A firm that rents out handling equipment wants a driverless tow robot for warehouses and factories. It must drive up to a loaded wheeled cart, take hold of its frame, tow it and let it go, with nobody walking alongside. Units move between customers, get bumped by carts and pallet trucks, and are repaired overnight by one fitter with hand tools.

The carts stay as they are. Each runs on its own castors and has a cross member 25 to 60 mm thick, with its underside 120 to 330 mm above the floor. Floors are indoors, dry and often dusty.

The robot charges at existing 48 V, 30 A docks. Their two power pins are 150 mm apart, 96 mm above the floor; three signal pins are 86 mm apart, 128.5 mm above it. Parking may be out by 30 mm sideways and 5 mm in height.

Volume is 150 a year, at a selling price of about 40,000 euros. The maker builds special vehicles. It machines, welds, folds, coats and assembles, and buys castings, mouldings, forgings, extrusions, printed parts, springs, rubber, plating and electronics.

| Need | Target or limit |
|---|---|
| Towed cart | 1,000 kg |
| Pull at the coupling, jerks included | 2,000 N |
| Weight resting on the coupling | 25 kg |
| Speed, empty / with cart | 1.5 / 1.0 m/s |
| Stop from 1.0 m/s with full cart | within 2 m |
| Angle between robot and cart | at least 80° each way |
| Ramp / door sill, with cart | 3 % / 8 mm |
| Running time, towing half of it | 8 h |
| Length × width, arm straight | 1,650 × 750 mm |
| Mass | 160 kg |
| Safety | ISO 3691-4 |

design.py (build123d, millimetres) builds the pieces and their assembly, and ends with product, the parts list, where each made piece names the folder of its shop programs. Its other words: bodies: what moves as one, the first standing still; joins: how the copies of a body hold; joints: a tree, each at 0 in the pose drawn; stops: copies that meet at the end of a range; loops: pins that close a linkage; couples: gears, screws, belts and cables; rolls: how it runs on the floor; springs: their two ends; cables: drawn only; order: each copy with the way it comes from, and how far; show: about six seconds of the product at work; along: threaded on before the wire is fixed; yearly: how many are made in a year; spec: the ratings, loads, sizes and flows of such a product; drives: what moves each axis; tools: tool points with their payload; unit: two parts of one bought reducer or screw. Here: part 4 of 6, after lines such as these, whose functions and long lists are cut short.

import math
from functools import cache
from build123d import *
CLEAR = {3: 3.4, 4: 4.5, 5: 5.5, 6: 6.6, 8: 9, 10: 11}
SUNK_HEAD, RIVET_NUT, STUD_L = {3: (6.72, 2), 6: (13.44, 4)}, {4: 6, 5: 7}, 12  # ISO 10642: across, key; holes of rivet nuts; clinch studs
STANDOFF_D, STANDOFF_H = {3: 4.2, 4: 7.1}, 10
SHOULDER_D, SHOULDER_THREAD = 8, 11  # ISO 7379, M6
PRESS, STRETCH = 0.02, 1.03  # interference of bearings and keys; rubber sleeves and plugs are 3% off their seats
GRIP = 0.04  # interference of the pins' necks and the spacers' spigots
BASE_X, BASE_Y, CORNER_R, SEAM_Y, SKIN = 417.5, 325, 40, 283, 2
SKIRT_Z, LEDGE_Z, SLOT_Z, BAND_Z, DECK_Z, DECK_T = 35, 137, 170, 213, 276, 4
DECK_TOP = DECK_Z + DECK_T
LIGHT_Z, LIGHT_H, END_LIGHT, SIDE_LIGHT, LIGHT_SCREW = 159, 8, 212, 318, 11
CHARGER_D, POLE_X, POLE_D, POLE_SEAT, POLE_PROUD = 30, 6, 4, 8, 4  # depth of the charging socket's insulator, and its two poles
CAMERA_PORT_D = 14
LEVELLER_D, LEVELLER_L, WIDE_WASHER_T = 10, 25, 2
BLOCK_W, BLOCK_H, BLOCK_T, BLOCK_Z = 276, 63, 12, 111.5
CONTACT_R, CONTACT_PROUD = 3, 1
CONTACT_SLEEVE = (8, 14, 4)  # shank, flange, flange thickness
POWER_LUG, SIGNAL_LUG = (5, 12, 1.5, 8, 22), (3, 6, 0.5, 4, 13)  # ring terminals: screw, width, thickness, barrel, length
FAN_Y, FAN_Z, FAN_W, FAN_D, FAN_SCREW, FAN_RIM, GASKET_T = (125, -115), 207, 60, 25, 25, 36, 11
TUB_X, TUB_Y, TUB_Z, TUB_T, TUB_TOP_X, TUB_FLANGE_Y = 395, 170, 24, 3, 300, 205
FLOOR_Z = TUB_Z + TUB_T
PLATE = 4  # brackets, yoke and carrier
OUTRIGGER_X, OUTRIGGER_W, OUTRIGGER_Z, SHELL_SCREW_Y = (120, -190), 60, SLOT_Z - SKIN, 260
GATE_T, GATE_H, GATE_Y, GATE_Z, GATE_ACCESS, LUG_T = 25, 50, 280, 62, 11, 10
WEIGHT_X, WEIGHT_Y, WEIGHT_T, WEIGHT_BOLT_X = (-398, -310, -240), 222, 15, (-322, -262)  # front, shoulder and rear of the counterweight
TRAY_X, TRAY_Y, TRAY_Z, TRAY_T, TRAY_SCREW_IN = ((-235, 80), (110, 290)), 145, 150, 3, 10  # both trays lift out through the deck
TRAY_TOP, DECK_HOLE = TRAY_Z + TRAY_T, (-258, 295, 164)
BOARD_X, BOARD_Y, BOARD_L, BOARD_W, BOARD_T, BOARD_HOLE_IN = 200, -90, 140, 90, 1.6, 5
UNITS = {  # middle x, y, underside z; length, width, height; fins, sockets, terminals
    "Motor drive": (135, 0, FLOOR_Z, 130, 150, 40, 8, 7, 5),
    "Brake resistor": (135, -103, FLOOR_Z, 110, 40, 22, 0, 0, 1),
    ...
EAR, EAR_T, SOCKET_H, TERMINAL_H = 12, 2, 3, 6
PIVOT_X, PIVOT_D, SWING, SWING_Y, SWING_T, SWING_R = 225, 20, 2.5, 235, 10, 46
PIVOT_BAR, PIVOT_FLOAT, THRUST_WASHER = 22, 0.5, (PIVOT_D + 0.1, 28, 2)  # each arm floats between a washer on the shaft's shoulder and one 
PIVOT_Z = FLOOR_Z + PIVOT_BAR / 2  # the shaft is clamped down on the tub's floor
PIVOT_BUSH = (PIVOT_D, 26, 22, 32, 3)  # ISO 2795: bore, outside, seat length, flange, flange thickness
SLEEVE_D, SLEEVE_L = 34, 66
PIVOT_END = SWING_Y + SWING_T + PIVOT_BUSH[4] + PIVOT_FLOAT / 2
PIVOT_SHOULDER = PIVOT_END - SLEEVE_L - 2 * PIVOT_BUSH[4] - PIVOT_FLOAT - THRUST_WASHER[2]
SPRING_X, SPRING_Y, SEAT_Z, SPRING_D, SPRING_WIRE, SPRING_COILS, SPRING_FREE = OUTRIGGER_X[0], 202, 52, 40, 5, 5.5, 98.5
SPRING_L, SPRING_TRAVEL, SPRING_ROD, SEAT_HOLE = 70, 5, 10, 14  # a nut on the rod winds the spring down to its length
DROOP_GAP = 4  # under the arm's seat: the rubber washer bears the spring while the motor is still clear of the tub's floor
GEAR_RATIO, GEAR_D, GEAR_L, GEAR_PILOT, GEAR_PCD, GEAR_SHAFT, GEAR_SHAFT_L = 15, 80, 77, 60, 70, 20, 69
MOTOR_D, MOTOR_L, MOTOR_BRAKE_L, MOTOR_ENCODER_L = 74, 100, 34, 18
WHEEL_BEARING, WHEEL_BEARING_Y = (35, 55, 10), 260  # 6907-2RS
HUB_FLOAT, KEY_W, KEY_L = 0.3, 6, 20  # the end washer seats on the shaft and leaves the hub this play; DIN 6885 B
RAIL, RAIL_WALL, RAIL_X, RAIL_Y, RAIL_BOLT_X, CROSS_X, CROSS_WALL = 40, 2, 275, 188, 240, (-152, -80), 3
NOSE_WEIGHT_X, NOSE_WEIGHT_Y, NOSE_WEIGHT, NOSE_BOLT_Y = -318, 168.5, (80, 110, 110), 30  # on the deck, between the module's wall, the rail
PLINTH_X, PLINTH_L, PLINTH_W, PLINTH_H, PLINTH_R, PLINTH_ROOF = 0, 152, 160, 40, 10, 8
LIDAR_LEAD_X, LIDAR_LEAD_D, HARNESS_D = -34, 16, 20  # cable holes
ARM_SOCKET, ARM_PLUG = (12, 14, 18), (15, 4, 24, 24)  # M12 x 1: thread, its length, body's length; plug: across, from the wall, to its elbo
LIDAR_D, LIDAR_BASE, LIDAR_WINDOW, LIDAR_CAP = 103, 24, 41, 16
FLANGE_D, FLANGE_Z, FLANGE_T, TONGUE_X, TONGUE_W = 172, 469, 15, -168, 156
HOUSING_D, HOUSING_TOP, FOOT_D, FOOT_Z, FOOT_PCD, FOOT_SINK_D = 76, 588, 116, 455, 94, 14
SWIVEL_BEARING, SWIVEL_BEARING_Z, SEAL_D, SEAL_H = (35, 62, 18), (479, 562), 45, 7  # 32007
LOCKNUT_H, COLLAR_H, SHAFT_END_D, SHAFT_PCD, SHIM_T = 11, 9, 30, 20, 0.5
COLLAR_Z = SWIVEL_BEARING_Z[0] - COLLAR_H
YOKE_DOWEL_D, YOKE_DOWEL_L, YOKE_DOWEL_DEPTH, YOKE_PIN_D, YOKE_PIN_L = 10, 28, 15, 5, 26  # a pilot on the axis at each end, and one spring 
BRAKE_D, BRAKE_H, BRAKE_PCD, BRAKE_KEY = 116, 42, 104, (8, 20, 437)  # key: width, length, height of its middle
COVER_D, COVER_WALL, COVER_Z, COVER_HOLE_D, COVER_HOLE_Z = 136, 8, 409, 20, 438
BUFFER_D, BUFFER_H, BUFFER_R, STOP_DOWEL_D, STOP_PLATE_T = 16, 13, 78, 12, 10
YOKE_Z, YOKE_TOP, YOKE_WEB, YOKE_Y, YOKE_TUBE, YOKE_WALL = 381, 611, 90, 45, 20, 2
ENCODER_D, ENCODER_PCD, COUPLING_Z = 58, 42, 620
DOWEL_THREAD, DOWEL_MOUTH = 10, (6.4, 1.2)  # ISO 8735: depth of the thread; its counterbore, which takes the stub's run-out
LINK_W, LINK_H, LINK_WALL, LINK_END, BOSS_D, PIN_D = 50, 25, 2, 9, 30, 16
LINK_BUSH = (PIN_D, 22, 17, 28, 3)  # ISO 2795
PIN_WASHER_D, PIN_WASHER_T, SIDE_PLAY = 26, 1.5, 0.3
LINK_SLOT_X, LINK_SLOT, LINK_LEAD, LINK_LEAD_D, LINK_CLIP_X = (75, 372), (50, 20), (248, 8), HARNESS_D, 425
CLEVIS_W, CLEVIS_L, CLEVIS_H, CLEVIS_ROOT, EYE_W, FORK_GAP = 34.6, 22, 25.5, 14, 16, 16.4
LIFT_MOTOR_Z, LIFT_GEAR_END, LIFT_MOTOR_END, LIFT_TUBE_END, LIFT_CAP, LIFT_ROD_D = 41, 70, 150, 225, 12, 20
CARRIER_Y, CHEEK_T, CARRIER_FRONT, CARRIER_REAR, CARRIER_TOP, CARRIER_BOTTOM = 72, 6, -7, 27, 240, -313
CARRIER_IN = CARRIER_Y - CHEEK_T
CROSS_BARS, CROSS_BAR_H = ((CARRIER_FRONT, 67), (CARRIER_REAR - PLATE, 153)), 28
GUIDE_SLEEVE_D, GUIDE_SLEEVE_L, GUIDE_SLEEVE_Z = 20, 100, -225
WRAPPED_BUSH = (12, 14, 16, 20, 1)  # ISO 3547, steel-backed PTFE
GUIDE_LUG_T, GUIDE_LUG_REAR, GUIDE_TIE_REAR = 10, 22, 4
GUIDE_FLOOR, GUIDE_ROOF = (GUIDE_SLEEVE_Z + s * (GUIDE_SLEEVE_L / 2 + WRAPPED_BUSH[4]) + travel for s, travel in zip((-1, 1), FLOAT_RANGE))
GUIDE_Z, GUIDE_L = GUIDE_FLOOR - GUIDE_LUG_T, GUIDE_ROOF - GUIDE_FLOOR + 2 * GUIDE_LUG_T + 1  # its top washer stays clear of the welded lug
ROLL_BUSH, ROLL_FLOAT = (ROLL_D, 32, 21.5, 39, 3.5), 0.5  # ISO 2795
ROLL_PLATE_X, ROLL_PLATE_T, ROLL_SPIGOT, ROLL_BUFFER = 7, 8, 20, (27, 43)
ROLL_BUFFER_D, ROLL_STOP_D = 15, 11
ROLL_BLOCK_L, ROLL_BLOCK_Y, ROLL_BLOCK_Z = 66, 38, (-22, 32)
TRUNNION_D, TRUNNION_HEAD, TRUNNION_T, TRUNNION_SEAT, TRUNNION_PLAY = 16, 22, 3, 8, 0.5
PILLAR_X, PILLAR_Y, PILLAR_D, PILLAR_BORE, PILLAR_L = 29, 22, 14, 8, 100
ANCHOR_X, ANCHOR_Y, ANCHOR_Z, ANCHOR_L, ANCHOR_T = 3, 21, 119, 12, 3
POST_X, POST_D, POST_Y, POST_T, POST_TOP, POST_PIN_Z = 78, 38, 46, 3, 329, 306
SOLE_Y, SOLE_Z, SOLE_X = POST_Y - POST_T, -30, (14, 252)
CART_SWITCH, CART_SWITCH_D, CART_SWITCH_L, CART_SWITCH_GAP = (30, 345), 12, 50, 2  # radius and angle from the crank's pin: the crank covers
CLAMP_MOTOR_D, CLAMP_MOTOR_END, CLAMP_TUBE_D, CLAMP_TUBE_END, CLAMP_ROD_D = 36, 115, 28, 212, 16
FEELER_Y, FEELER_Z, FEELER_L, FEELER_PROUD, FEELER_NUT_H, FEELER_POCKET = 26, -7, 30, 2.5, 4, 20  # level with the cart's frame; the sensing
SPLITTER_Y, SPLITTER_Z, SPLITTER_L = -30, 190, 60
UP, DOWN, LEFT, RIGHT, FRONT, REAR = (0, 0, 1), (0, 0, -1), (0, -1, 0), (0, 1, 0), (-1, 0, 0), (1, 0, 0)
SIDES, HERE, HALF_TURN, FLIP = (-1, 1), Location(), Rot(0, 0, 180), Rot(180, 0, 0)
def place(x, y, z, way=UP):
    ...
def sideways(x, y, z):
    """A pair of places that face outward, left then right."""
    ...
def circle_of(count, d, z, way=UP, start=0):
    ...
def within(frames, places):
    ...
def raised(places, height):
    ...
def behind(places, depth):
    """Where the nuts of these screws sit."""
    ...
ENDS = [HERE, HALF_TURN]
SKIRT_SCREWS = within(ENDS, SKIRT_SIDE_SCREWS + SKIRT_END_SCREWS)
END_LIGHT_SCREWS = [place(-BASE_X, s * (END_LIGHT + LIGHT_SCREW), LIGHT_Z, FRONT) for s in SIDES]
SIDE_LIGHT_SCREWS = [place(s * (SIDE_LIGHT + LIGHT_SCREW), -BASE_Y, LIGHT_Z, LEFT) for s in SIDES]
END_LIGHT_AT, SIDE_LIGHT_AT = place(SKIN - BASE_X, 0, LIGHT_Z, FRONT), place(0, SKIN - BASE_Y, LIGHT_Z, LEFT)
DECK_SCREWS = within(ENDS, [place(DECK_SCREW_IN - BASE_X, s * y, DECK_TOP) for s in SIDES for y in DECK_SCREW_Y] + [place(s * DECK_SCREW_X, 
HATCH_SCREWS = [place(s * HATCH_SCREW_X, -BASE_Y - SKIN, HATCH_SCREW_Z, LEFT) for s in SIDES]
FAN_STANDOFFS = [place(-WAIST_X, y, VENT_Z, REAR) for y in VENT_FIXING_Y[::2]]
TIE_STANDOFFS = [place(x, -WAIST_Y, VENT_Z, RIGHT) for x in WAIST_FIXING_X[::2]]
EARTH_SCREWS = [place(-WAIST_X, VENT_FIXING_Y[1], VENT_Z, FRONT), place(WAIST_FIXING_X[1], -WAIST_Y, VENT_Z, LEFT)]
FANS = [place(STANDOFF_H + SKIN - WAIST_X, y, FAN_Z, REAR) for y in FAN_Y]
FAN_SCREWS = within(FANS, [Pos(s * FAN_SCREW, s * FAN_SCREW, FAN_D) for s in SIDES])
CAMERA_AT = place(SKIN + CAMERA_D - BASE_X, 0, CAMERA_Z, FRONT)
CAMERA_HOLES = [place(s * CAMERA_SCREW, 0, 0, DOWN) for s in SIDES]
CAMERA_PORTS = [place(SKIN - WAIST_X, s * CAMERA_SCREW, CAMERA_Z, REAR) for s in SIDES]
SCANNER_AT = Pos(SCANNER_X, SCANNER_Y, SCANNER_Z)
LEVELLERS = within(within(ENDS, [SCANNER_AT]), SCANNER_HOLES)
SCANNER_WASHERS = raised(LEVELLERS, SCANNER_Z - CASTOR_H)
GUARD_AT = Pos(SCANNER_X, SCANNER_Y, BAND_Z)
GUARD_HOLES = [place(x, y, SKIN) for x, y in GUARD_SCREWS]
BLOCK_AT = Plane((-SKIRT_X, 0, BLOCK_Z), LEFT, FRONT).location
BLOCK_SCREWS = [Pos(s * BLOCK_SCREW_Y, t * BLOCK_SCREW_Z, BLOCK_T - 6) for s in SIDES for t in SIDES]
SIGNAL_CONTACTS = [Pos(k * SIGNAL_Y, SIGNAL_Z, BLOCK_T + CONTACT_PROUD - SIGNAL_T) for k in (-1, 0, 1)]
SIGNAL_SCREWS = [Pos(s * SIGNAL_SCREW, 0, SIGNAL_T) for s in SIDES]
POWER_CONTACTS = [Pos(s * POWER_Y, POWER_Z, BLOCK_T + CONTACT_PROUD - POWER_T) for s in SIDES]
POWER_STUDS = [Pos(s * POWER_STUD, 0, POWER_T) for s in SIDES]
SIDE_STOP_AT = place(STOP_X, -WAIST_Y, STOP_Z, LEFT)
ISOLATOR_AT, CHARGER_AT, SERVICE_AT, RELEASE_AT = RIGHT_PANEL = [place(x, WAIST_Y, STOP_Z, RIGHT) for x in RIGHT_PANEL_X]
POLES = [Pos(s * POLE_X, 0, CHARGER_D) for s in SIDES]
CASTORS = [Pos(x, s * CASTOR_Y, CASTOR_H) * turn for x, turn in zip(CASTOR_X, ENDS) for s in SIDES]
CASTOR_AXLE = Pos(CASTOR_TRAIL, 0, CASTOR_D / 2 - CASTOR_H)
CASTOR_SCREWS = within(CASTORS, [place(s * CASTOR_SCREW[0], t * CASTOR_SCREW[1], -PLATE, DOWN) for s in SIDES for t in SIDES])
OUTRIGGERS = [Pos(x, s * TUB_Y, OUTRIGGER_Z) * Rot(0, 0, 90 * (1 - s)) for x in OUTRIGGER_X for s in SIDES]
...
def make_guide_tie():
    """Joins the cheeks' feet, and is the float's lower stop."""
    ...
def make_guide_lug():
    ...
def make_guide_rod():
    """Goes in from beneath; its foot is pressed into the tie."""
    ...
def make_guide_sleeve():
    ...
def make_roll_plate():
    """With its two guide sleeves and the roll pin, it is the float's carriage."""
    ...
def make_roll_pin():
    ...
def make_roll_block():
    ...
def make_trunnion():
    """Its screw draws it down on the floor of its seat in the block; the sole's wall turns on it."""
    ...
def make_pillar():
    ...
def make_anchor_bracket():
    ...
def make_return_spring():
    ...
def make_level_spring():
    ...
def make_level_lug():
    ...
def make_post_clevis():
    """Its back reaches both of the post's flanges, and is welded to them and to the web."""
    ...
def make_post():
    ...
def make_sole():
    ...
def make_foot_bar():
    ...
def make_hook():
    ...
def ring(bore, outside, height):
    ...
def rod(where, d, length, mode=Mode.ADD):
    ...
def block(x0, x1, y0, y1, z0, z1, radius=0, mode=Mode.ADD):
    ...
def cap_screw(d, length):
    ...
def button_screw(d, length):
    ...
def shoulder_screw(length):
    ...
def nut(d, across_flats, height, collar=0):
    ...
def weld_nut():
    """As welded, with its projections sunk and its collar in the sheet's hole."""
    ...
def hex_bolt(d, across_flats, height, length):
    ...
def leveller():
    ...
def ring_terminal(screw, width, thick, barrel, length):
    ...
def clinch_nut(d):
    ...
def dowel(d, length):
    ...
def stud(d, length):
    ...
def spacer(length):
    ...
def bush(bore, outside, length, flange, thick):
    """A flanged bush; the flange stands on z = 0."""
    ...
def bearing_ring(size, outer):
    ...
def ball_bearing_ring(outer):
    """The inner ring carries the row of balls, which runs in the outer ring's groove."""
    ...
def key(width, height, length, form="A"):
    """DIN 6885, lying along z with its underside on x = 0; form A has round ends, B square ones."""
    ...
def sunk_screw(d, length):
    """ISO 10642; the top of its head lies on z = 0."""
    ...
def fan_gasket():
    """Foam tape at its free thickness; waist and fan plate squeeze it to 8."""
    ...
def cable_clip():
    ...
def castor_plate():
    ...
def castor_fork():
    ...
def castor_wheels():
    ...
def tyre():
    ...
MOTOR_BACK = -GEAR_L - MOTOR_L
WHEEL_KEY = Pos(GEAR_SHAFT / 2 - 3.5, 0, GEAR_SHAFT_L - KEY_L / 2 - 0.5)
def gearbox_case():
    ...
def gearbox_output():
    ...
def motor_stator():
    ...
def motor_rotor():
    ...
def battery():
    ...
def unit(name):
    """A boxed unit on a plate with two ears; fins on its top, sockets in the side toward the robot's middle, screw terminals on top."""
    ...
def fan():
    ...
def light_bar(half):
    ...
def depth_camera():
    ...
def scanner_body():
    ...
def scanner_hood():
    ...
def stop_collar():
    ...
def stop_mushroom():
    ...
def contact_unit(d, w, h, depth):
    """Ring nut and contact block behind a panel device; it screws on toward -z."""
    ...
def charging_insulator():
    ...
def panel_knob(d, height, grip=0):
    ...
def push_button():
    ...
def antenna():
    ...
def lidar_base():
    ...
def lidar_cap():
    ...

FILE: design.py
def locknut():
    with BuildPart() as part:
        revolve(profile((SWIVEL_BEARING[0], 0), (52, 0), (52, LOCKNUT_H - 2), (43, LOCKNUT_H), (SWIVEL_BEARING[0], LOCKNUT_H)))
        with PolarLocations(26, 4):
            Box(4, 5, 2 * LOCKNUT_H, mode=Mode.SUBTRACT)
    return part.part


def swivel_brake():
    with BuildPart() as brake:
        revolve(profile((SHAFT_END_D + 2, 0), (BRAKE_D, 0), (BRAKE_D, BRAKE_H), (54, BRAKE_H), (54, 35), (78, 35), (78, 27), (46, 27), (46, 13), (SHAFT_END_D + 2, 13)))
        drill(circle_of(3, BRAKE_PCD, BRAKE_H, start=30), CLEAR[5], BRAKE_H)
        cut_through(panel(plan(), 0, SHAFT_END_D / 2 + 3.3, -4.2, 4.2))
        drill([Pos(0, 0, 13)], 40, 13)
    return brake.part


def swivel_brake_disc():
    with BuildPart() as disc:
        revolve(profile((SHAFT_END_D, 13.5), (45, 13.5), (45, 27), (77, 27), (77, 35), (SHAFT_END_D, 35)))
        cut_through(panel(plan(), 0, SHAFT_END_D / 2 + 3.3, -BRAKE_KEY[0] / 2, BRAKE_KEY[0] / 2))
    return disc.part


def hole_plug(hole, bore=0):
    """Blind, or with a bore for cables; its rim lies on z = 0."""
    with BuildPart() as plug:
        revolve(profile((bore, -6), (hole - 1, -6), (hole * STRETCH, -5), (hole * STRETCH, 0), (hole + 3, 0), (hole + 2, 1), (bore, 1)))
    return plug.part


@cache
def slot_grommet():
    length, width = LINK_SLOT
    with BuildPart() as grommet:
        for z, height, more, mode in ((0, 1, 3, Mode.ADD), (0, -3, width * (STRETCH - 1), Mode.ADD), (1, -4, -3, Mode.SUBTRACT)):
            with BuildSketch(plan(z)):
                SlotOverall(length + more, width + more)
            extrude(amount=height, mode=mode)
    return grommet.part


@cache
def arm_socket():
    d, thread, body = ARM_SOCKET
    with BuildPart() as part:
        revolve(profile((0, -thread), (d, -thread), (d, 0), (d + 3, 0), (d + 3, body), (0, body)))
    return part.part


@cache
def arm_plug():
    """Angled, with its lead going up; the origin is on the wall's outer face."""
    d, gap, elbow, rise = ARM_PLUG
    with BuildPart() as part:
        rod(place(gap, 0, 0, REAR), d, elbow - gap + d / 2)
        rod(Pos(elbow, 0, 0), d - 2, rise)
        drill([place(gap, 0, 0, FRONT)], ARM_SOCKET[0], ARM_SOCKET[1] - SKIN - gap + 1)
    return part.part


@cache
def yoke_dowel():
    with BuildPart() as part:
        add(dowel(YOKE_DOWEL_D + PRESS, YOKE_DOWEL_L))
        drill([Pos(0, 0, YOKE_DOWEL_L)], 6, DOWEL_THREAD)
        drill([Pos(0, 0, YOKE_DOWEL_L)], *DOWEL_MOUTH)
    return part.part


def encoder_case():
    with BuildPart() as case:
        revolve(profile((6.1, -1.5), (20, -1.5), (20, 0), (ENCODER_D, 0), (ENCODER_D, 42), (0, 42), (0, 12), (6.1, 12)))
        drill(raised(ENCODER_SCREWS, -SKIN), 3, 8)
    return case.part


def eye(x0, x1, x):
    """An actuator's flat eye from x0 to x1, with its pin hole at x."""
    extrude(panel(elevation(), x0, x1, -10, 10, 6), EYE_W / 2, both=True)
    drill([place(x, -EYE_W, 0, LEFT)], SHOULDER_D, 2 * EYE_W)


def lift_case():
    with BuildPart() as case:
        extrude(outline(section(15), (-19, -20, 14), (19, -20, 14), (19, LIFT_MOTOR_Z + 19, 17), (-19, LIFT_MOTOR_Z + 19, 17)), LIFT_GEAR_END - 15)
        extrude(panel(section(LIFT_GEAR_END), -16, 16, -18, 17, 11), LIFT_TUBE_END - LIFT_GEAR_END)
        rod(place(LIFT_GEAR_END, 0, LIFT_MOTOR_Z, REAR), 37, LIFT_MOTOR_END - LIFT_GEAR_END)
        fillet(case.edges().filter_by(GeomType.CIRCLE).filter_by_position(Axis.X, LIFT_MOTOR_END - 1, LIFT_MOTOR_END + 1), 3)
        eye(-10, 22, 0)
        drill([place(LIFT_TUBE_END, 0, 0, REAR)], LIFT_ROD_D + 0.2, 190)
        with Locations(place(LIFT_GEAR_END, 0, LIFT_MOTOR_Z, REAR)):
            add(ring(35, 38, 2), mode=Mode.SUBTRACT)  # the motor's seam
        for screw in [place(15, s * y, z, FRONT) for s in SIDES for y, z in ((14, LIFT_MOTOR_Z + 8), (12.5, -13))]:
            drill([screw], 11, 4)
            rod(screw * Pos(0, 0, -4), 6.5, 3)
            drill([screw], 3, 3)
    return case.part


def lift_cap():
    with BuildPart() as cap:
        extrude(panel(section(LIFT_TUBE_END), -17, 17, -19, 18, 12), LIFT_CAP)
        drill([place(LIFT_TUBE_END + LIFT_CAP, 0, 0, REAR)], LIFT_ROD_D + 0.2, LIFT_CAP)
    return cap.part


def lift_plug():
    with BuildPart() as plug:
        block(16, 30, -6, 6, LIFT_MOTOR_Z + 19, LIFT_MOTOR_Z + 31, 3)
        rod(place(29, 0, LIFT_MOTOR_Z + 26, REAR), 9, 20)
    return plug.part


def actuator_rod(eye_x, d, length):
    with BuildPart() as part:
        rod(place(eye_x - 14, 0, 0, FRONT), d, length)
        eye(eye_x - 20, eye_x + 10, eye_x)
    return part.part


def clamp_case():
    with BuildPart() as case:
        rod(place(15, 0, 0, REAR), CLAMP_MOTOR_D, CLAMP_MOTOR_END - 15)
        rod(place(CLAMP_MOTOR_END, 0, 0, REAR), CLAMP_TUBE_D, CLAMP_TUBE_END - CLAMP_MOTOR_END)
        eye(-10, 22, 0)
        drill([place(CLAMP_TUBE_END, 0, 0, REAR)], CLAMP_ROD_D + 0.2, 110)
    return case.part


def splitter():
    with BuildPart() as part:
        block(POST_X + POST_T, POST_X + POST_T + 18, SPLITTER_Y - 10, SPLITTER_Y + 10, SPLITTER_Z - SPLITTER_L / 2, SPLITTER_Z + SPLITTER_L / 2, 3)
        drill(SPLITTER_SCREWS, 4, POST_T + 8)
    return part.part


@cache
def proximity_sensor(d, length):
    with BuildPart() as sensor:
        rod(Pos(0, 0, -length), d, length)
    return sensor.part


def bush_places(frames, length):
    return within(frames, sideways(0, length / 2, 0))


def pin_heads(frames, y):
    return within(frames, [place(0, -y, 0, LEFT)])


ACROSS = place(0, 0, 0, LEFT)
LINK_PINS = pin_heads(INNER_PINS, YOKE_Y + PIN_WASHER_T) + pin_heads(OUTER_PINS, CARRIER_Y + PIN_WASHER_T)
LINK_PIN_ENDS = behind(LINK_PINS[:2], pin_length(YOKE_Y)) + behind(LINK_PINS[2:], pin_length(CARRIER_Y))
CRANK_PIN = pin_heads(CRANK, SOLE_Y)
CRANK_PIN_END = behind(CRANK_PIN, 2 * SOLE_Y + 0.2)
PIVOT_ENDS = sideways(PIVOT_X, PIVOT_END, PIVOT_Z)
SHAFT_ENDS = raised(AXLES, GEAR_SHAFT_L)
ROLL_PIN_END = [GRIPPER * place(ROLL_END, 0, 0, REAR)]
DROOP_WASHERS = raised(SPRING_SEATS, -SWING_T - DROOP_GAP - 4)
PANEL_DEVICES = [TOP_STOP_AT, SIDE_STOP_AT]
BRAKE_AT = SWIVEL * Pos(0, 0, FOOT_Z - BRAKE_H)
CONTACT_STUDS, CONTACT_SCREWS = within(within(BLOCK_AT, POWER_CONTACTS), POWER_STUDS), within(within(BLOCK_AT, SIGNAL_CONTACTS), SIGNAL_SCREWS)
CONTACT_SLEEVES, SIGNAL_NUTS = (behind(places, BLOCK_T + CONTACT_PROUD) for places in (CONTACT_STUDS, CONTACT_SCREWS))
POWER_LUGS = raised([CONTACT_SLEEVES[0] * HALF_TURN, CONTACT_SLEEVES[3]], CONTACT_SLEEVE[2])  # on the outer studs
CONTACT_WASHERS = [p * Pos(0, 0, CONTACT_SLEEVE[2] + POWER_LUG[2] * (k in (0, 3))) for k, p in enumerate(CONTACT_SLEEVES)]
SIGNAL_LUGS = [p * Pos(0, 0, 2.4) * Rot(0, 0, 90) for p in SIGNAL_NUTS[::2]]
CAMERAS = within(ENDS, [CAMERA_AT]) + [CARRIER * CART_CAMERA_AT]

AT = {  # the places of the pieces that come in numbers
    "Charging pole": within(behind([CHARGER_AT], SKIN), POLES),
    "Scanner bracket": ENDS, "Castor bracket": ENDS, "Outrigger": OUTRIGGERS, "Battery stop": BATTERY_STOPS,
    "Weld nut": behind(RAIL_BOLTS, RAIL_WALL + DECK_T + TUB_T) + behind(WEIGHT_BOLTS, 2 * WEIGHT_T + TUB_T), "Counterweight": [HERE, Pos(0, 0, WEIGHT_T)], "Weight bolt": WEIGHT_BOLTS,
    "Castor plate": CASTORS, "Castor screw": CASTOR_SCREWS, "Castor nut": behind(CASTOR_SCREWS, 2 * PLATE),
    "Pivot bush": SLEEVES + behind(SLEEVES, SLEEVE_L), "Thrust washer": sideways(PIVOT_X, PIVOT_SHOULDER, PIVOT_Z), "Pivot washer": PIVOT_ENDS, "Pivot screw": raised(PIVOT_ENDS, 3), "Pivot saddle": SADDLES, "Saddle screw": within(SADDLES, SADDLE_SCREWS),
    "Gearbox screw": within(AXLES, GEAR_SCREWS), "Wheel bearing": [p for a in AXLES for k in (0, 1) for p in raised([a], WHEEL_BEARING_Y - SWING_Y + k * WHEEL_BEARING[2])],
    "Hub washer": SHAFT_ENDS, "Hub screw": raised(SHAFT_ENDS, 3),
    "Rod washer": behind(DROOP_WASHERS, 0), "Spring rod": behind(DROOP_WASHERS, 2.5), "Droop nut": raised(SPRING_SEATS, OUTRIGGER_Z - SEAT_Z),
    "Spring plate": raised(SPRING_SEATS, SPRING_L), "Preload nut": raised(SPRING_SEATS, SPRING_L + 4),
    "Gate lug": within(GATE_AT, GATE_LUGS), "Gate screw": raised(within(GATE_AT, GATE_LUGS), GATE_T),
    "Floor nut": unit_screws(FLOOR_Z), "Floor stud": raised(unit_screws(FLOOR_Z), -EAR_T - TUB_T),
    "Unit nut": unit_screws(TRAY_TOP), "Unit stud": raised(unit_screws(TRAY_TOP), -EAR_T - TRAY_T), "Radio screw": unit_screws(DECK_TOP),
    "Tray tab": raised(TRAY_SCREWS, -TRAY_T), "Tray screw": TRAY_SCREWS,
    "Board standoff": BOARD_STANDOFFS, "Board screw": raised(BOARD_STANDOFFS, STANDOFF_H + BOARD_T),
    "Levelling sleeve": LEVELLERS, "Scanner washer": SCANNER_WASHERS, "Scanner screw": raised(SCANNER_WASHERS, WIDE_WASHER_T), "Guard screw": within(within(ENDS, [GUARD_AT]), GUARD_HOLES),
    "Deck nut": behind(DECK_SCREWS, DECK_T + SKIN), "Deck screw": DECK_SCREWS, "Hatch nut": behind(HATCH_SCREWS, 2 * SKIN), "Hatch screw": HATCH_SCREWS,
    "Lead grommet": within(ENDS, CAMERA_PORTS[1:]), "Waist standoff": FAN_STANDOFFS + TIE_STANDOFFS, "Fan plate screw": raised(FAN_STANDOFFS, STANDOFF_H + SKIN), "Fan": FANS, "Fan screw": FAN_SCREWS, "Fan nut": behind(FAN_SCREWS, FAN_D + SKIN),
    "Earth screw": EARTH_SCREWS, "Earth nut": behind(EARTH_SCREWS, SKIN),
    "Light screw": within(ENDS, END_LIGHT_SCREWS + SIDE_LIGHT_SCREWS), "Camera screw": raised(within(CAMERAS, CAMERA_HOLES), SKIN),
    "Shell screw": SHELL_SCREWS, "Shell nut": behind(SHELL_SCREWS, SKIN + PLATE), "Skirt screw": SKIRT_SCREWS,
    "Block nut": behind(within(BLOCK_AT, BLOCK_SCREWS), BLOCK_T - 6 + SKIN), "Block screw": within(BLOCK_AT, BLOCK_SCREWS),
    "Signal contact": within(BLOCK_AT, SIGNAL_CONTACTS), "Signal screw": CONTACT_SCREWS, "Signal lug": SIGNAL_LUGS, "Signal nut": SIGNAL_NUTS + raised(SIGNAL_LUGS, SIGNAL_LUG[2]),
    "Contact stud": behind(CONTACT_STUDS, 0), "Contact sleeve": CONTACT_SLEEVES, "Power lug": POWER_LUGS, "Contact washer": CONTACT_WASHERS, "Contact nut": raised(CONTACT_WASHERS, 0.5),
    "Nose weight": NOSE_WEIGHTS, "Nose bolt": NOSE_BOLTS, "Nose nut": behind(NOSE_BOLTS, NOSE_WEIGHT[2] + DECK_T),
    "Rail bolt": RAIL_BOLTS, "Module screw": MODULE_SCREWS, "Lid post": LID_POSTS, "Hood post": HOOD_POSTS, "Rail nut": raised(LID_POSTS + HOOD_POSTS, -12),
    "Lid screw": raised(LID_POSTS, LID_POST_L + SKIN), "Hood screw": raised(HOOD_POSTS, HOOD_POST_L + SKIN),
    "Antenna": ANTENNAS, "Antenna nut": behind(ANTENNAS, SKIN), "Push button": PUSH_BUTTONS, "Button nut": behind(PUSH_BUTTONS, SKIN),
    "Tower screw": TOWER_SCREWS, "Plinth screw": within(PLINTH_AT, PLINTH_SCREWS), "Plinth nut": behind(within(PLINTH_AT, PLINTH_SCREWS), PLINTH_H - 6 + SKIN),
    "Lidar dowel": raised(within(LIDAR_AT, LIDAR_DOWELS), -6), "Lidar screw": behind([LIDAR_AT], PLINTH_ROOF),
    "Flange bolt": FLANGE_BOLTS, "Foot screw": within(SWIVEL, FOOT_SCREWS), "Brake screw": within(SWIVEL, BRAKE_SCREWS), "Cover screw": within(SWIVEL, COVER_SCREWS),

    "Swivel buffer": within(SWIVEL, SWIVEL_BUFFERS), "Stop dowel": raised(within(SWIVEL, SWIVEL_BUFFERS), -FLANGE_T), "Swivel bearing": [SWIVEL * Pos(0, 0, z) for z in SWIVEL_BEARING_Z],
    "Yoke screw": within(within(SWIVEL, YOKE_ENDS), YOKE_SCREWS), "Yoke dowel": within(within(SWIVEL, YOKE_ENDS), [YOKE_DOWEL]), "Yoke pin": [SWIVEL * YOKE_ENDS[1] * YOKE_PIN], "Upright screw": within(SWIVEL, UPRIGHT_SCREWS),
    "Swivel seal": [SWIVEL * Pos(0, 0, z) for z in (HOUSING_TOP - SEAL_H, COLLAR_Z + 1)], "Encoder screw": within(ENCODER_AT, ENCODER_SCREWS),
    "Arm socket": ARM_SOCKETS[:2], "Signal socket": ARM_SOCKETS[2:], "Arm socket nut": behind(ARM_SOCKETS, SKIN), "Soffit screw": SOFFIT_SCREWS, "Soffit nut": behind(SOFFIT_SCREWS, SKIN),
    "Harness grommet": [UPPER_LINK * LINK_LEAD_HOLE], "Slot grommet": within(UPPER_LINK, LINK_SLOTS),
    "Spare screw": [CARRIER * BRIDGE_SCREW_AT, GRIPPER * ANCHOR_SCREW_AT, GRIPPER * POST_SCREW_AT, *within(SLIDER, SLIDER_SCREWS)],
    "Link bush": [p for inner, outer in zip(INNER_PINS, OUTER_PINS) for p in bush_places([inner, outer], BOSS_L)],
    "Pin spacer": bush_places(OUTER_PINS, 2 * CARRIER_IN),
    "Pin washer": raised(LINK_PINS, -PIN_WASHER_T), "End washer": LINK_PIN_ENDS, "Pin screw": raised(LINK_PIN_ENDS, 2),
    "Clevis pin": CLEVIS_PINS, "Crank screw": CRANK_SCREWS, "Pin nut": behind(CLEVIS_PINS, CLEVIS_PIN_L) + behind(CRANK_SCREWS, CRANK_SCREW_L),
    "Cable clip": CLIPS, "Clip screw": raised(CLIPS, 1), "Clip nut": raised(CLIPS[:2], -10), "Head screw": within(CARRIER, HEAD_SCREWS),
    "Guide bush": within(CARRIER, GUIDE_BUSHES), "Guide washer": within(CARRIER, GUIDE_ENDS), "Guide screw": raised(within(CARRIER, GUIDE_ENDS), 1.6),
    "Roll buffer": within(CARRIER, ROLL_BUFFERS), "Roll stop": within(CARRIER, ROLL_BUFFERS), "Buffer screw": behind(within(CARRIER, ROLL_BUFFERS), ROLL_PLATE_T),
    "Roll bush": within(GRIPPER, [place(0, 0, 0, FRONT), place(ROLL_BLOCK_L, 0, 0, REAR)]), "Roll screw": raised(ROLL_PIN_END, 4),
    "Spring anchor": within(CARRIER, UPPER_ANCHORS) + within(GRIPPER, LOWER_ANCHORS + LEVEL_ANCHORS),
    "Anchor nut": behind(within(CARRIER, UPPER_ANCHORS), ANCHOR_L + PLATE) + behind(within(GRIPPER, LOWER_ANCHORS + LEVEL_ANCHORS), ANCHOR_L + ANCHOR_T),
    "Pillar": within(GRIPPER, PILLARS), "Pillar screw": raised(within(GRIPPER, PILLARS), PILLAR_L + ANCHOR_T),
    "Trunnion": within(GRIPPER, TRUNNIONS), "Trunnion screw": raised(within(GRIPPER, TRUNNIONS), TRUNNION_T), "Pitch stop": within(GRIPPER, PITCH_STOPS),
    "Bar bolt": within(GRIPPER, BAR_BOLTS), "Hook bolt": within(GRIPPER, HOOK_BOLTS),
    "Crank bush": bush_places(CRANK, CRANK_HUB_L), "Crank pin screw": raised(CRANK_PIN_END, 1.6),
    "Splitter screw": within(GRIPPER, SPLITTER_SCREWS), "Keeper screw": within(SLIDER, KEEPER_SCREWS), "Grip sensor": within(SLIDER, FEELERS),
    "Sensor nut": raised(within(SLIDER, FEELERS), -FEELER_PROUD - FEELER_NUT_H),
    "Cart switch": [GRIPPER * CART_SWITCH_AT], "Switch nut": [GRIPPER * CART_SWITCH_HOLE, *behind([GRIPPER * CART_SWITCH_HOLE], PLATE)],
}

if __name__ == "__main__":
    assembly = Compound(children=[
        HERE * make_chassis_tub(),  # Chassis tub-1
        HERE * make_end_wall(),  # End wall-1
        *[p * make_scanner_bracket() for p in AT["Scanner bracket"]],  # Scanner bracket
        *[p * make_castor_bracket() for p in AT["Castor bracket"]],  # Castor bracket
        *[p * make_outrigger() for p in AT["Outrigger"]],  # Outrigger
        *[p * weld_nut() for p in AT["Weld nut"]],  # Weld nut
        *[p * make_battery_stop() for p in AT["Battery stop"]],  # Battery stop
        *[p * castor_plate() for p in CASTORS],  # Castor plate
        *[p * castor_fork() for p in CASTORS],  # Castor fork
        *[p * CASTOR_AXLE * castor_wheels() for p in CASTORS],  # Castor wheel
        *[p * weld_nut() for p in AT["Castor nut"]],  # Castor nut
        *[p * button_screw(8, 16) for p in AT["Castor screw"]],  # Castor screw
        place(PIVOT_X, 0, PIVOT_Z, LEFT) * make_pivot_shaft(),  # Pivot shaft-1
        *[p * make_pivot_saddle() for p in AT["Pivot saddle"]],  # Pivot saddle
        *[p * button_screw(6, 16) for p in AT["Saddle screw"]],  # Saddle screw
        HERE * make_left_swing_arm(),  # Left swing arm-1
        HERE * make_right_swing_arm(),  # Right swing arm-1
        *[p * make_pivot_sleeve() for p in raised(SLEEVES, -SLEEVE_L / 2)],  # Pivot sleeve
        *[p * bush(*PIVOT_BUSH) for p in AT["Pivot bush"]],  # Pivot bush
        *[p * ring(*THRUST_WASHER) for p in AT["Thrust washer"]],  # Thrust washer
        *[p * ring(8.4, 30, 3) for p in AT["Pivot washer"]],  # Pivot washer
        *[p * button_screw(8, 16) for p in AT["Pivot screw"]],  # Pivot screw
        *[p * gearbox_case() for p in AXLES],  # Gearbox case
        *[p * gearbox_output() for p in AXLES],  # Gearbox output
        *[p * motor_stator() for p in AXLES],  # Motor stator
        *[p * motor_rotor() for p in AXLES],  # Motor rotor
        *[p * ring(12.4, MOTOR_D - 4, MOTOR_BRAKE_L) for p in raised(AXLES, MOTOR_BACK - MOTOR_BRAKE_L)],  # Motor brake
        *[p * ring(12.4, 50, MOTOR_ENCODER_L) for p in raised(AXLES, MOTOR_BACK - MOTOR_BRAKE_L - MOTOR_ENCODER_L)],  # Motor encoder
        *[p * make_wheel_spindle() for p in AXLES],  # Wheel spindle
        *[p * cap_screw(6, 30) for p in AT["Gearbox screw"]],  # Gearbox screw
        *[p * ball_bearing_ring(False) for p in AT["Wheel bearing"]],  # Wheel bearing inner ring
        *[p * ball_bearing_ring(True) for p in AT["Wheel bearing"]],  # Wheel bearing outer ring
        *[p * WHEEL_KEY * key(KEY_W, KEY_W, KEY_L, "B") for p in AXLES],  # Wheel key
        *[p * make_wheel_hub() for p in AXLES],  # Wheel hub
        *[p * tyre() for p in AXLES],  # Tyre
        *[p * ring(6.4, 30, 3) for p in AT["Hub washer"]],  # Hub washer
        *[p * button_screw(6, 16) for p in AT["Hub screw"]],  # Hub screw
        *[p * make_suspension_spring() for p in SPRING_SEATS],  # Suspension spring
        *[p * ring(SPRING_ROD / STRETCH, 28, SPRING_L - SPRING_TRAVEL) for p in raised(SPRING_SEATS, SPRING_TRAVEL)],  # Bump stop
        *[p * ring(10.5, 44, 4) for p in AT["Spring plate"]],  # Spring plate
        *[p * nut(SPRING_ROD, 16, 8.4, 3) for p in AT["Preload nut"]],  # Preload nut
        *[p * hex_bolt(SPRING_ROD, 16, 6.4, 150) for p in AT["Spring rod"]],  # Spring rod
        *[p * ring(10.5, 30, 2.5) for p in AT["Rod washer"]],  # Rod washer
        *[p * ring(SPRING_ROD / STRETCH, 30, 4) for p in DROOP_WASHERS],  # Droop stop
        *[p * nut(SPRING_ROD, 16, 8.4, 3) for p in AT["Droop nut"]],  # Droop nut
        BATTERY_AT * battery(),  # Battery-1
        HERE * make_battery_strap(),  # Battery strap-1
        *[p * make_counterweight() for p in AT["Counterweight"]],  # Counterweight
        *[p * cap_screw(8, 45) for p in AT["Weight bolt"]],  # Weight bolt
        GATE_AT * make_battery_gate(),  # Battery gate-1
        *[p * make_gate_lug() for p in AT["Gate lug"]],  # Gate lug
        *[p * button_screw(8, 35) for p in AT["Gate screw"]],  # Gate screw
        Pos(UNITS["Motor drive"][:3]) * unit("Motor drive"),  # Motor drive-1
        Pos(UNITS["Drive contactor"][:3]) * unit("Drive contactor"),  # Drive contactor-1
        Pos(UNITS["Charge contactor"][:3]) * unit("Charge contactor"),  # Charge contactor-1
        Pos(UNITS["Main fuse"][:3]) * unit("Main fuse"),  # Main fuse-1
        Pos(UNITS["Return bar"][:3]) * unit("Return bar"),  # Return bar-1
        Pos(UNITS["Converter 24 V"][:3]) * unit("Converter 24 V"),  # Converter 24 V-1
        Pos(UNITS["Converter 12 V"][:3]) * unit("Converter 12 V"),  # Converter 12 V-1
        Pos(UNITS["Branch fuse"][:3]) * unit("Branch fuse"),  # Branch fuse-1
        Pos(UNITS["Brake resistor"][:3]) * unit("Brake resistor"),  # Brake resistor-1
        Pos(UNITS["Precharge unit"][:3]) * unit("Precharge unit"),  # Precharge unit-1
        Pos(UNITS["Light controller"][:3]) * unit("Light controller"),  # Light controller-1
        Pos(UNITS["Sounder"][:3]) * unit("Sounder"),  # Sounder-1
        Pos(UNITS["Arm relay"][:3]) * unit("Arm relay"),  # Arm relay-1
        *[p * stud(4, STUD_L) for p in AT["Floor stud"]],  # Floor stud
        *[p * nut(4, 7, 3.2, 1.8) for p in AT["Floor nut"]],  # Floor nut
        HERE * make_electronics_tray(),  # Electronics tray-1
        HERE * make_rear_tray(),  # Rear tray-1
        *[p * make_tray_tab() for p in AT["Tray tab"]],  # Tray tab
        *[p * button_screw(5, 10) for p in AT["Tray screw"]],  # Tray screw
        Pos(UNITS["Terminal block"][:3]) * unit("Terminal block"),  # Terminal block-1
        Pos(UNITS["Computer"][:3]) * unit("Computer"),  # Computer-1
        Pos(UNITS["Safety controller"][:3]) * unit("Safety controller"),  # Safety controller-1
        Pos(UNITS["Network switch"][:3]) * unit("Network switch"),  # Network switch-1
        Pos(UNITS["Inertial sensor"][:3]) * unit("Inertial sensor"),  # Inertial sensor-1
        Pos(UNITS["Tilt sensor"][:3]) * unit("Tilt sensor"),  # Tilt sensor-1
        *[p * stud(4, STUD_L) for p in AT["Unit stud"]],  # Unit stud
        *[p * nut(4, 7, 3.2, 1.8) for p in AT["Unit nut"]],  # Unit nut
        *[p * ring(3, STANDOFF_D[3], STANDOFF_H) for p in AT["Board standoff"]],  # Board standoff
        Pos(BOARD_X, BOARD_Y, TRAY_Z + STANDOFF_H) * make_arm_board(),  # Arm board-1
        *[p * button_screw(3, 6) for p in AT["Board screw"]],  # Board screw
        *[p * SCANNER_AT * scanner_body() for p in ENDS],  # Scanner body
        *[p * SCANNER_AT * scanner_hood() for p in ENDS],  # Scanner hood
        *[p * leveller() for p in AT["Levelling sleeve"]],  # Levelling sleeve
        *[p * ring(5.3, 15, WIDE_WASHER_T) for p in AT["Scanner washer"]],  # Scanner washer
        *[p * button_screw(5, 35) for p in AT["Scanner screw"]],  # Scanner screw
        HERE * make_ledge_plate(),  # Ledge plate-1
        HERE * make_ledge_front(),  # Ledge front-1
        HALF_TURN * make_ledge_rear(),  # Ledge rear-1
        *[p * make_ledge_side() for p in ENDS],  # Ledge side
        *[p * make_ledge_corner() for p in ENDS],  # Ledge corner
        *[p * make_side_sill() for p in ENDS],  # Side sill
        HERE * make_front_waist(),  # Front waist-1
        HERE * make_rear_waist(),  # Rear waist-1
        HERE * make_band_floor(),  # Band floor-1
        *[p * make_band_end() for p in ENDS],  # Band end
        HERE * make_left_band(),  # Left band-1
        HERE * make_band_corner(),  # Band corner-1
        HALF_TURN * make_right_band(),  # Right band-1
        *[p * make_camera_bracket() for p in ENDS],  # Camera bracket
        *[p * clinch_nut(5) for p in AT["Deck nut"]],  # Deck nut
        *[p * clinch_nut(6) for p in AT["Hatch nut"]],  # Hatch nut
        *[p * ring(4, STANDOFF_D[4], STANDOFF_H) for p in AT["Waist standoff"]],  # Waist standoff
        *[p * button_screw(5, 10) for p in AT["Earth screw"]],  # Earth screw
        *[p * nut(5, 8, 4.7) for p in AT["Earth nut"]],  # Earth nut
        HERE * make_fan_plate(),  # Fan plate-1
        HERE * fan_gasket(),  # Fan gasket-1
        *[p * clinch_nut(4) for p in AT["Fan nut"]],  # Fan nut
        *[p * button_screw(4, 8) for p in AT["Fan plate screw"]],  # Fan plate screw
        *[p * fan() for p in AT["Fan"]],  # Fan
        *[p * cap_screw(4, 30) for p in AT["Fan screw"]],  # Fan screw
        *[p * END_LIGHT_AT * light_bar(END_LIGHT) for p in ENDS],  # End light
        *[p * SIDE_LIGHT_AT * light_bar(SIDE_LIGHT) for p in ENDS],  # Side light
        *[p * END_LIGHT_AT * make_end_diffuser() for p in ENDS],  # End diffuser
        *[p * SIDE_LIGHT_AT * make_side_diffuser() for p in ENDS],  # Side diffuser
        *[p * button_screw(4, 8) for p in AT["Light screw"]],  # Light screw
        *[p * depth_camera() for p in CAMERAS],  # Depth camera
        *[p * cap_screw(4, 6) for p in AT["Camera screw"]],  # Camera screw
        *[p * hole_plug(CAMERA_PORT_D, CAMERA_PORT_D - 3) for p in AT["Lead grommet"]],  # Lead grommet
        *[p * GUARD_AT * make_scanner_guard() for p in ENDS],  # Scanner guard
        *[p * button_screw(4, 8) for p in AT["Guard screw"]],  # Guard screw
        *[p * stop_collar() for p in PANEL_DEVICES],  # Stop collar
        *[p * stop_mushroom() for p in PANEL_DEVICES],  # Stop button
        *[p * contact_unit(22, 30, 36, 44) for p in behind(PANEL_DEVICES, SKIN)],  # Stop contacts
        ISOLATOR_AT * panel_knob(36, 10, 16),  # Isolator knob-1
        *[p * contact_unit(22, 48, 48, 54) for p in behind([ISOLATOR_AT], SKIN)],  # Isolator
        SERVICE_AT * panel_knob(28, 6),  # Service socket-1
        *[p * contact_unit(22, 26, 26, 30) for p in behind([SERVICE_AT], SKIN)],  # Socket nut
        CHARGER_AT * panel_knob(28, 8),  # Charging socket-1
        *[p * charging_insulator() for p in behind([CHARGER_AT], SKIN)],  # Charging terminals
        *[p * dowel(POLE_D + GRIP, POLE_SEAT + POLE_PROUD) for p in raised(AT["Charging pole"], -POLE_SEAT)],  # Charging pole
        RELEASE_AT * panel_knob(28, 10, 12),  # Release knob-1
        *[p * contact_unit(22, 26, 26, 30) for p in behind([RELEASE_AT], SKIN)],  # Release contacts
        *[p * button_screw(6, 10) for p in AT["Shell screw"]],  # Shell screw
        *[p * clinch_nut(6) for p in AT["Shell nut"]],  # Shell nut
        *[p * make_side_skirt() for p in ENDS],  # Side skirt
        HERE * make_front_skirt(),  # Front skirt-1
        HALF_TURN * make_rear_skirt(),  # Rear skirt-1
        *[p * button_screw(4, 6) for p in AT["Skirt screw"]],  # Skirt screw
        *[p * clinch_nut(5) for p in AT["Block nut"]],  # Block nut
        BLOCK_AT * make_contact_block(),  # Contact block-1
        *[p * cap_screw(5, 12) for p in AT["Block screw"]],  # Block screw
        *[p * make_signal_contact() for p in AT["Signal contact"]],  # Signal contact
        *[p * sunk_screw(3, 20) for p in AT["Signal screw"]],  # Signal screw
        *[p * nut(3, 5.5, 2.4) for p in AT["Signal nut"]],  # Signal nut
        *[p * ring_terminal(*SIGNAL_LUG) for p in AT["Signal lug"]],  # Signal lug
        *[p * make_power_contact() for p in within(BLOCK_AT, POWER_CONTACTS)],  # Power contact
        *[p * stud(5, 25) for p in AT["Contact stud"]],  # Contact stud
        *[p * make_contact_sleeve() for p in AT["Contact sleeve"]],  # Contact sleeve
        *[p * ring_terminal(*POWER_LUG) for p in AT["Power lug"]],  # Power lug
        *[p * ring(5.3, 10, 0.5) for p in AT["Contact washer"]],  # Contact washer
        *[p * nut(5, 8, 4.7) for p in AT["Contact nut"]],  # Contact nut
        HERE * make_hatch(),  # Hatch-1
        *[p * button_screw(6, 10) for p in AT["Hatch screw"]],  # Hatch screw
        HERE * make_deck(),  # Deck-1
        *[p * button_screw(5, 10) for p in AT["Deck screw"]],  # Deck screw
        Pos(UNITS["Radio"][:3]) * unit("Radio"),  # Radio-1
        *[p * button_screw(4, 6) for p in AT["Radio screw"]],  # Radio screw
        *[p * make_nose_weight() for p in AT["Nose weight"]],  # Nose weight
        *[p * clinch_nut(6) for p in AT["Nose nut"]],  # Nose nut
        *[p * cap_screw(6, 120) for p in AT["Nose bolt"]],  # Nose bolt
        *[Pos(0, s * RAIL_Y, DECK_TOP + RAIL / 2) * make_rail() for s in SIDES],  # Rail
        *[Pos(x, 0, DECK_TOP + RAIL / 2) * make_cross_tube() for x in CROSS_X],  # Cross tube
        HERE * make_pedestal(),  # Pedestal-1
        HERE * make_pedestal_cap(),  # Pedestal cap-1
        *[p * cap_screw(8, 20) for p in AT["Rail bolt"]],  # Rail bolt
        *[p * ring(5, RIVET_NUT[5], 12) for p in AT["Rail nut"]],  # Rail nut
        HERE * make_module_front(),  # Module front-1
        HERE * make_module_rear(),  # Module rear-1
        *[p * button_screw(4, 6) for p in AT["Module screw"]],  # Module screw
        *[p * spacer(LID_POST_L) for p in AT["Lid post"]],  # Lid post
        *[p * spacer(HOOD_POST_L) for p in AT["Hood post"]],  # Hood post
        HERE * make_lid(),  # Lid-1
        *[p * button_screw(5, 10) for p in AT["Lid screw"]],  # Lid screw
        HERE * make_hood_wall(),  # Hood wall-1
        HERE * make_hood_top(),  # Hood top-1
        *[p * button_screw(5, 10) for p in AT["Hood screw"]],  # Hood screw
        *[p * antenna() for p in AT["Antenna"]],  # Antenna
        *[p * nut(6, 10, 3) for p in AT["Antenna nut"]],  # Antenna nut
        HERE * make_tower_shell(),  # Tower shell-1
        HERE * make_tower_back(),  # Tower back-1
        *[p * hole_plug(HARNESS_D, HARNESS_D - 3) for p in AT["Harness grommet"]],  # Harness grommet
        *[p * clinch_nut(5) for p in AT["Soffit nut"]],  # Soffit nut
        *[p * button_screw(5, 8) for p in AT["Soffit screw"]],  # Soffit screw
        *[p * arm_socket() for p in AT["Arm socket"]],  # Arm socket
        *[p * arm_socket() for p in AT["Signal socket"]],  # Signal socket
        *[p * nut(ARM_SOCKET[0], 14, 3) for p in AT["Arm socket nut"]],  # Arm socket nut
        *[p * arm_plug() for p in ARM_PLUGS[:2]],  # Arm plug
        *[p * arm_plug() for p in ARM_PLUGS[2:]],  # Signal plug
        *[p * button_screw(5, 8) for p in AT["Tower screw"]],  # Tower screw
        *[p * push_button() for p in AT["Push button"]],  # Push button
        *[p * nut(19, 22, 3) for p in AT["Button nut"]],  # Button nut
        *[p * clinch_nut(5) for p in AT["Plinth nut"]],  # Plinth nut
        PLINTH_AT * make_plinth(),  # Plinth-1
        *[p * cap_screw(5, 40) for p in AT["Plinth screw"]],  # Plinth screw
        *[p * dowel(4, 10) for p in AT["Lidar dowel"]],  # Lidar dowel
        LIDAR_AT * lidar_base(),  # Lidar base-1
        LIDAR_AT * Pos(0, 0, LIDAR_BASE) * ring(60, LIDAR_D - 2, LIDAR_WINDOW),  # Lidar window-1
        LIDAR_AT * Pos(0, 0, LIDAR_BASE + LIDAR_WINDOW) * lidar_cap(),  # Lidar cap-1
        *[p * cap_screw(6.35, 16) for p in AT["Lidar screw"]],  # Lidar screw
        SWIVEL * make_swivel_flange(),  # Swivel flange-1
        *[p * cap_screw(10, 25) for p in AT["Flange bolt"]],  # Flange bolt
        SWIVEL * make_swivel_housing(),  # Swivel housing-1
        *[p * cap_screw(8, 16) for p in AT["Foot screw"]],  # Foot screw
        *[p * bearing_ring(SWIVEL_BEARING, True) for p in AT["Swivel bearing"]],  # Swivel bearing cup
        *[p * bearing_ring(SWIVEL_BEARING, False) for p in AT["Swivel bearing"]],  # Swivel bearing cone
        *[p * ring(SEAL_D, SWIVEL_BEARING[1], SEAL_H) for p in AT["Swivel seal"]],  # Swivel seal
        SWIVEL * Pos(0, 0, COLLAR_Z + COLLAR_H / 2) * make_seal_collar(),  # Seal collar-1
        SWIVEL * make_swivel_shaft(),  # Swivel shaft-1
        SWIVEL * Pos(0, 0, COLLAR_Z - LOCKNUT_H) * locknut(),  # Locknut-1
        SWIVEL * Pos(SHAFT_END_D / 2 - 4, 0, BRAKE_KEY[2]) * key(BRAKE_KEY[0], 7, BRAKE_KEY[1]),  # Brake key-1
        BRAKE_AT * swivel_brake(),  # Swivel brake-1
        BRAKE_AT * swivel_brake_disc(),  # Swivel brake disc-1
        *[p * cap_screw(5, 55) for p in AT["Brake screw"]],  # Brake screw
        SWIVEL * make_brake_cover(),  # Brake cover-1
        *[p * button_screw(4, 25) for p in AT["Cover screw"]],  # Cover screw
        SWIVEL * COVER_HOLES[0] * hole_plug(COVER_HOLE_D),  # Cover plug-1
        *[p * dowel(STOP_DOWEL_D, FLANGE_T + BUFFER_H) for p in AT["Stop dowel"]],  # Stop dowel
        *[p * ring(STOP_DOWEL_D / STRETCH, BUFFER_D, BUFFER_H) for p in AT["Swivel buffer"]],  # Swivel buffer
        SWIVEL * make_yoke_channel(),  # Yoke channel-1
        SWIVEL * YOKE_ENDS[0] * make_upper_yoke_arm(),  # Upper yoke arm-1
        SWIVEL * YOKE_ENDS[0] * make_upper_yoke_upright(),  # Upper yoke upright-1
        SWIVEL * YOKE_ENDS[1] * make_lower_yoke_arm(),  # Lower yoke arm-1
        SWIVEL * YOKE_ENDS[1] * make_lower_yoke_upright(),  # Lower yoke upright-1
        *[SWIVEL * p * make_yoke_boss() for p in YOKE_ENDS],  # Yoke boss

        SWIVEL * make_stop_plate(),  # Stop plate-1
        SWIVEL * SHAFT_FACES[1] * Pos(0, 0, SHIM_T) * make_yoke_shim(),  # Yoke shim-1
        *[p * cap_screw(6, 25) for p in AT["Yoke screw"]],  # Yoke screw
        *[p * yoke_dowel() for p in raised(AT["Yoke dowel"], -YOKE_DOWEL_L)],  # Yoke dowel
        *[p * ring(YOKE_PIN_D - 2, YOKE_PIN_D + GRIP, YOKE_PIN_L) for p in raised(AT["Yoke pin"], -YOKE_PIN_L)],  # Yoke pin
        *[p * ring(6.4, 12, YOKE_TUBE - 2 * YOKE_WALL) for p in raised(AT["Upright screw"], YOKE_WALL - YOKE_TUBE)],  # Upright spacer
        *[p * cap_screw(6, 25) for p in AT["Upright screw"]],  # Upright screw
        SWIVEL * make_encoder_stub(),  # Encoder stub-1
        SWIVEL * Pos(0, 0, COUPLING_Z) * ring(6, 20, 22),  # Encoder coupling-1
        ENCODER_AT * encoder_case(),  # Swivel encoder-1
        ENCODER_AT * Pos(0, 0, -15) * stud(6, 26),  # Encoder shaft-1
        *[p * cap_screw(3, 8) for p in AT["Encoder screw"]],  # Encoder screw
        LOWER_LINK * make_lower_link(),  # Lower link-1
        UPPER_LINK * make_upper_link(),  # Upper link-1
        *[p * slot_grommet() for p in AT["Slot grommet"]],  # Slot grommet
        *[p * ACROSS * make_link_boss() for p in INNER_PINS + OUTER_PINS],  # Link boss
        *[p * make_pin_spacer() for p in AT["Pin spacer"]],  # Pin spacer
        *[p * bush(*LINK_BUSH) for p in AT["Link bush"]],  # Link bush
        *[p * make_inner_pin() for p in LINK_PINS[:2]],  # Inner pin
        *[p * make_outer_pin() for p in LINK_PINS[2:]],  # Outer pin
        *[p * ring(PIN_D + 0.2, PIN_WASHER_D, PIN_WASHER_T) for p in AT["Pin washer"]],  # Pin washer
        *[p * ring(8.4, 24, 2) for p in AT["End washer"]],  # End washer
        *[p * button_screw(8, 12) for p in AT["Pin screw"]],  # Pin screw
        *[p * make_clevis() for p in (LOWER_EYE, UPPER_EYE * FLIP)],  # Clevis
        LIFT_ACTUATOR * lift_case(),  # Lift actuator-1
        LIFT_ACTUATOR * lift_cap(),  # Lift wiper cap-1
        LIFT_ACTUATOR * lift_plug(),  # Lift plug-1
        LIFT_ACTUATOR * actuator_rod(LIFT_L, LIFT_ROD_D, 190),  # Lift rod-1
        *[p * shoulder_screw(CLEVIS_PIN_L) for p in AT["Clevis pin"]],  # Clevis pin
        *[p * shoulder_screw(CRANK_SCREW_L) for p in AT["Crank screw"]],  # Crank screw
        *[p * nut(6, 10, 5.2, 1.8) for p in AT["Pin nut"]],  # Pin nut
        *[CARRIER * Pos(0, y, 0) * make_carrier_cheek() for y in (-CARRIER_IN, CARRIER_Y)],  # Carrier cheek
        CARRIER * make_carrier_cap(),  # Carrier cap-1
        *[CARRIER * Pos(x, 0, z) * make_cross_bar() for x, z in CROSS_BARS],  # Cross bar
        CARRIER * make_head_frame(),  # Head frame-1
        CARRIER * make_camera_plate(),  # Camera plate-1
        *[p * button_screw(3, 6) for p in AT["Head screw"]],  # Head screw
        CARRIER * make_spring_bridge(),  # Spring bridge-1
        CARRIER * Pos(0, 0, GUIDE_FLOOR) * make_guide_tie(),  # Guide tie-1
        *[CARRIER * Pos(0, 0, GUIDE_ROOF + GUIDE_LUG_T / 2) * turn * make_guide_lug() for turn in (FLIP, HERE)],  # Guide lug
        *[CARRIER * p * make_guide_rod() for p in raised(GUIDES, GUIDE_Z)],  # Guide rod
        *[p * ring(6.4, 18, 1.6) for p in AT["Guide washer"]],  # Guide washer
        *[p * button_screw(6, 12) for p in AT["Guide screw"]],  # Guide screw
        *[CARRIER * p * make_guide_sleeve() for p in raised(GUIDES, GUIDE_SLEEVE_Z)],  # Guide sleeve
        *[p * bush(*WRAPPED_BUSH) for p in AT["Guide bush"]],  # Guide bush
        CARRIER * make_roll_plate(),  # Roll plate-1
        GRIPPER * place(0, 0, 0, REAR) * make_roll_pin(),  # Roll pin-1
        *[p * ring(6, ROLL_STOP_D, 15) for p in AT["Roll stop"]],  # Roll stop
        *[p * ring(ROLL_STOP_D / STRETCH, ROLL_BUFFER_D, 15) for p in AT["Roll buffer"]],  # Roll buffer
        *[p * cap_screw(6, 20) for p in AT["Buffer screw"]],  # Buffer screw
        *[p * cable_clip() for p in AT["Cable clip"]],  # Cable clip
        *[p * ring(4, RIVET_NUT[4], 10) for p in AT["Clip nut"]],  # Clip nut
        *[p * button_screw(4, 6) for p in AT["Clip screw"]],  # Clip screw
        GRIPPER * make_roll_block(),  # Roll block-1
        *[p * bush(*ROLL_BUSH) for p in AT["Roll bush"]],  # Roll bush
        *[p * ring(10.5, 36, 4) for p in ROLL_PIN_END],  # Roll washer
        *[p * button_screw(10, 20) for p in AT["Roll screw"]],  # Roll screw
        *[p * make_pillar() for p in AT["Pillar"]],  # Pillar
        GRIPPER * make_anchor_bracket(),  # Anchor bracket-1
        *[p * cap_screw(6, 120) for p in AT["Pillar screw"]],  # Pillar screw
        *[p * shoulder_screw(ANCHOR_L) for p in AT["Spring anchor"]],  # Spring anchor
        *[p * nut(6, 10, 5.2, 1.8) for p in AT["Anchor nut"]],  # Anchor nut
        *[p * make_return_spring() for p in RETURN_SPRINGS],  # Return spring
        LEVEL_SPRING * make_level_spring(),  # Level spring-1
        GRIPPER * make_post(),  # Post-1
        POST_EYE * make_post_clevis(),  # Post clevis-1
        GRIPPER * make_level_lug(),  # Level lug-1
        GRIPPER * splitter(),  # Gripper splitter-1
        *[p * button_screw(4, 8) for p in AT["Splitter screw"]],  # Splitter screw
        GRIPPER * make_sole(),  # Sole-1
        *[p * make_trunnion() for p in AT["Trunnion"]],  # Trunnion
        *[p * button_screw(8, 30) for p in AT["Trunnion screw"]],  # Trunnion screw
        *[p * cap_screw(8, 12) for p in AT["Pitch stop"]],  # Pitch stop
        *[p * proximity_sensor(CART_SWITCH_D, CART_SWITCH_L) for p in AT["Cart switch"]],  # Cart switch
        *[p * nut(CART_SWITCH_D, 17, 4) for p in AT["Switch nut"]],  # Switch nut
        GRIPPER * make_foot_bar(),  # Foot bar-1
        *[p * sunk_screw(6, 16) for p in AT["Bar bolt"]],  # Bar bolt
        GRIPPER * make_hook(),  # Hook-1
        *[p * cap_screw(6, 40) for p in AT["Hook bolt"]],  # Hook bolt
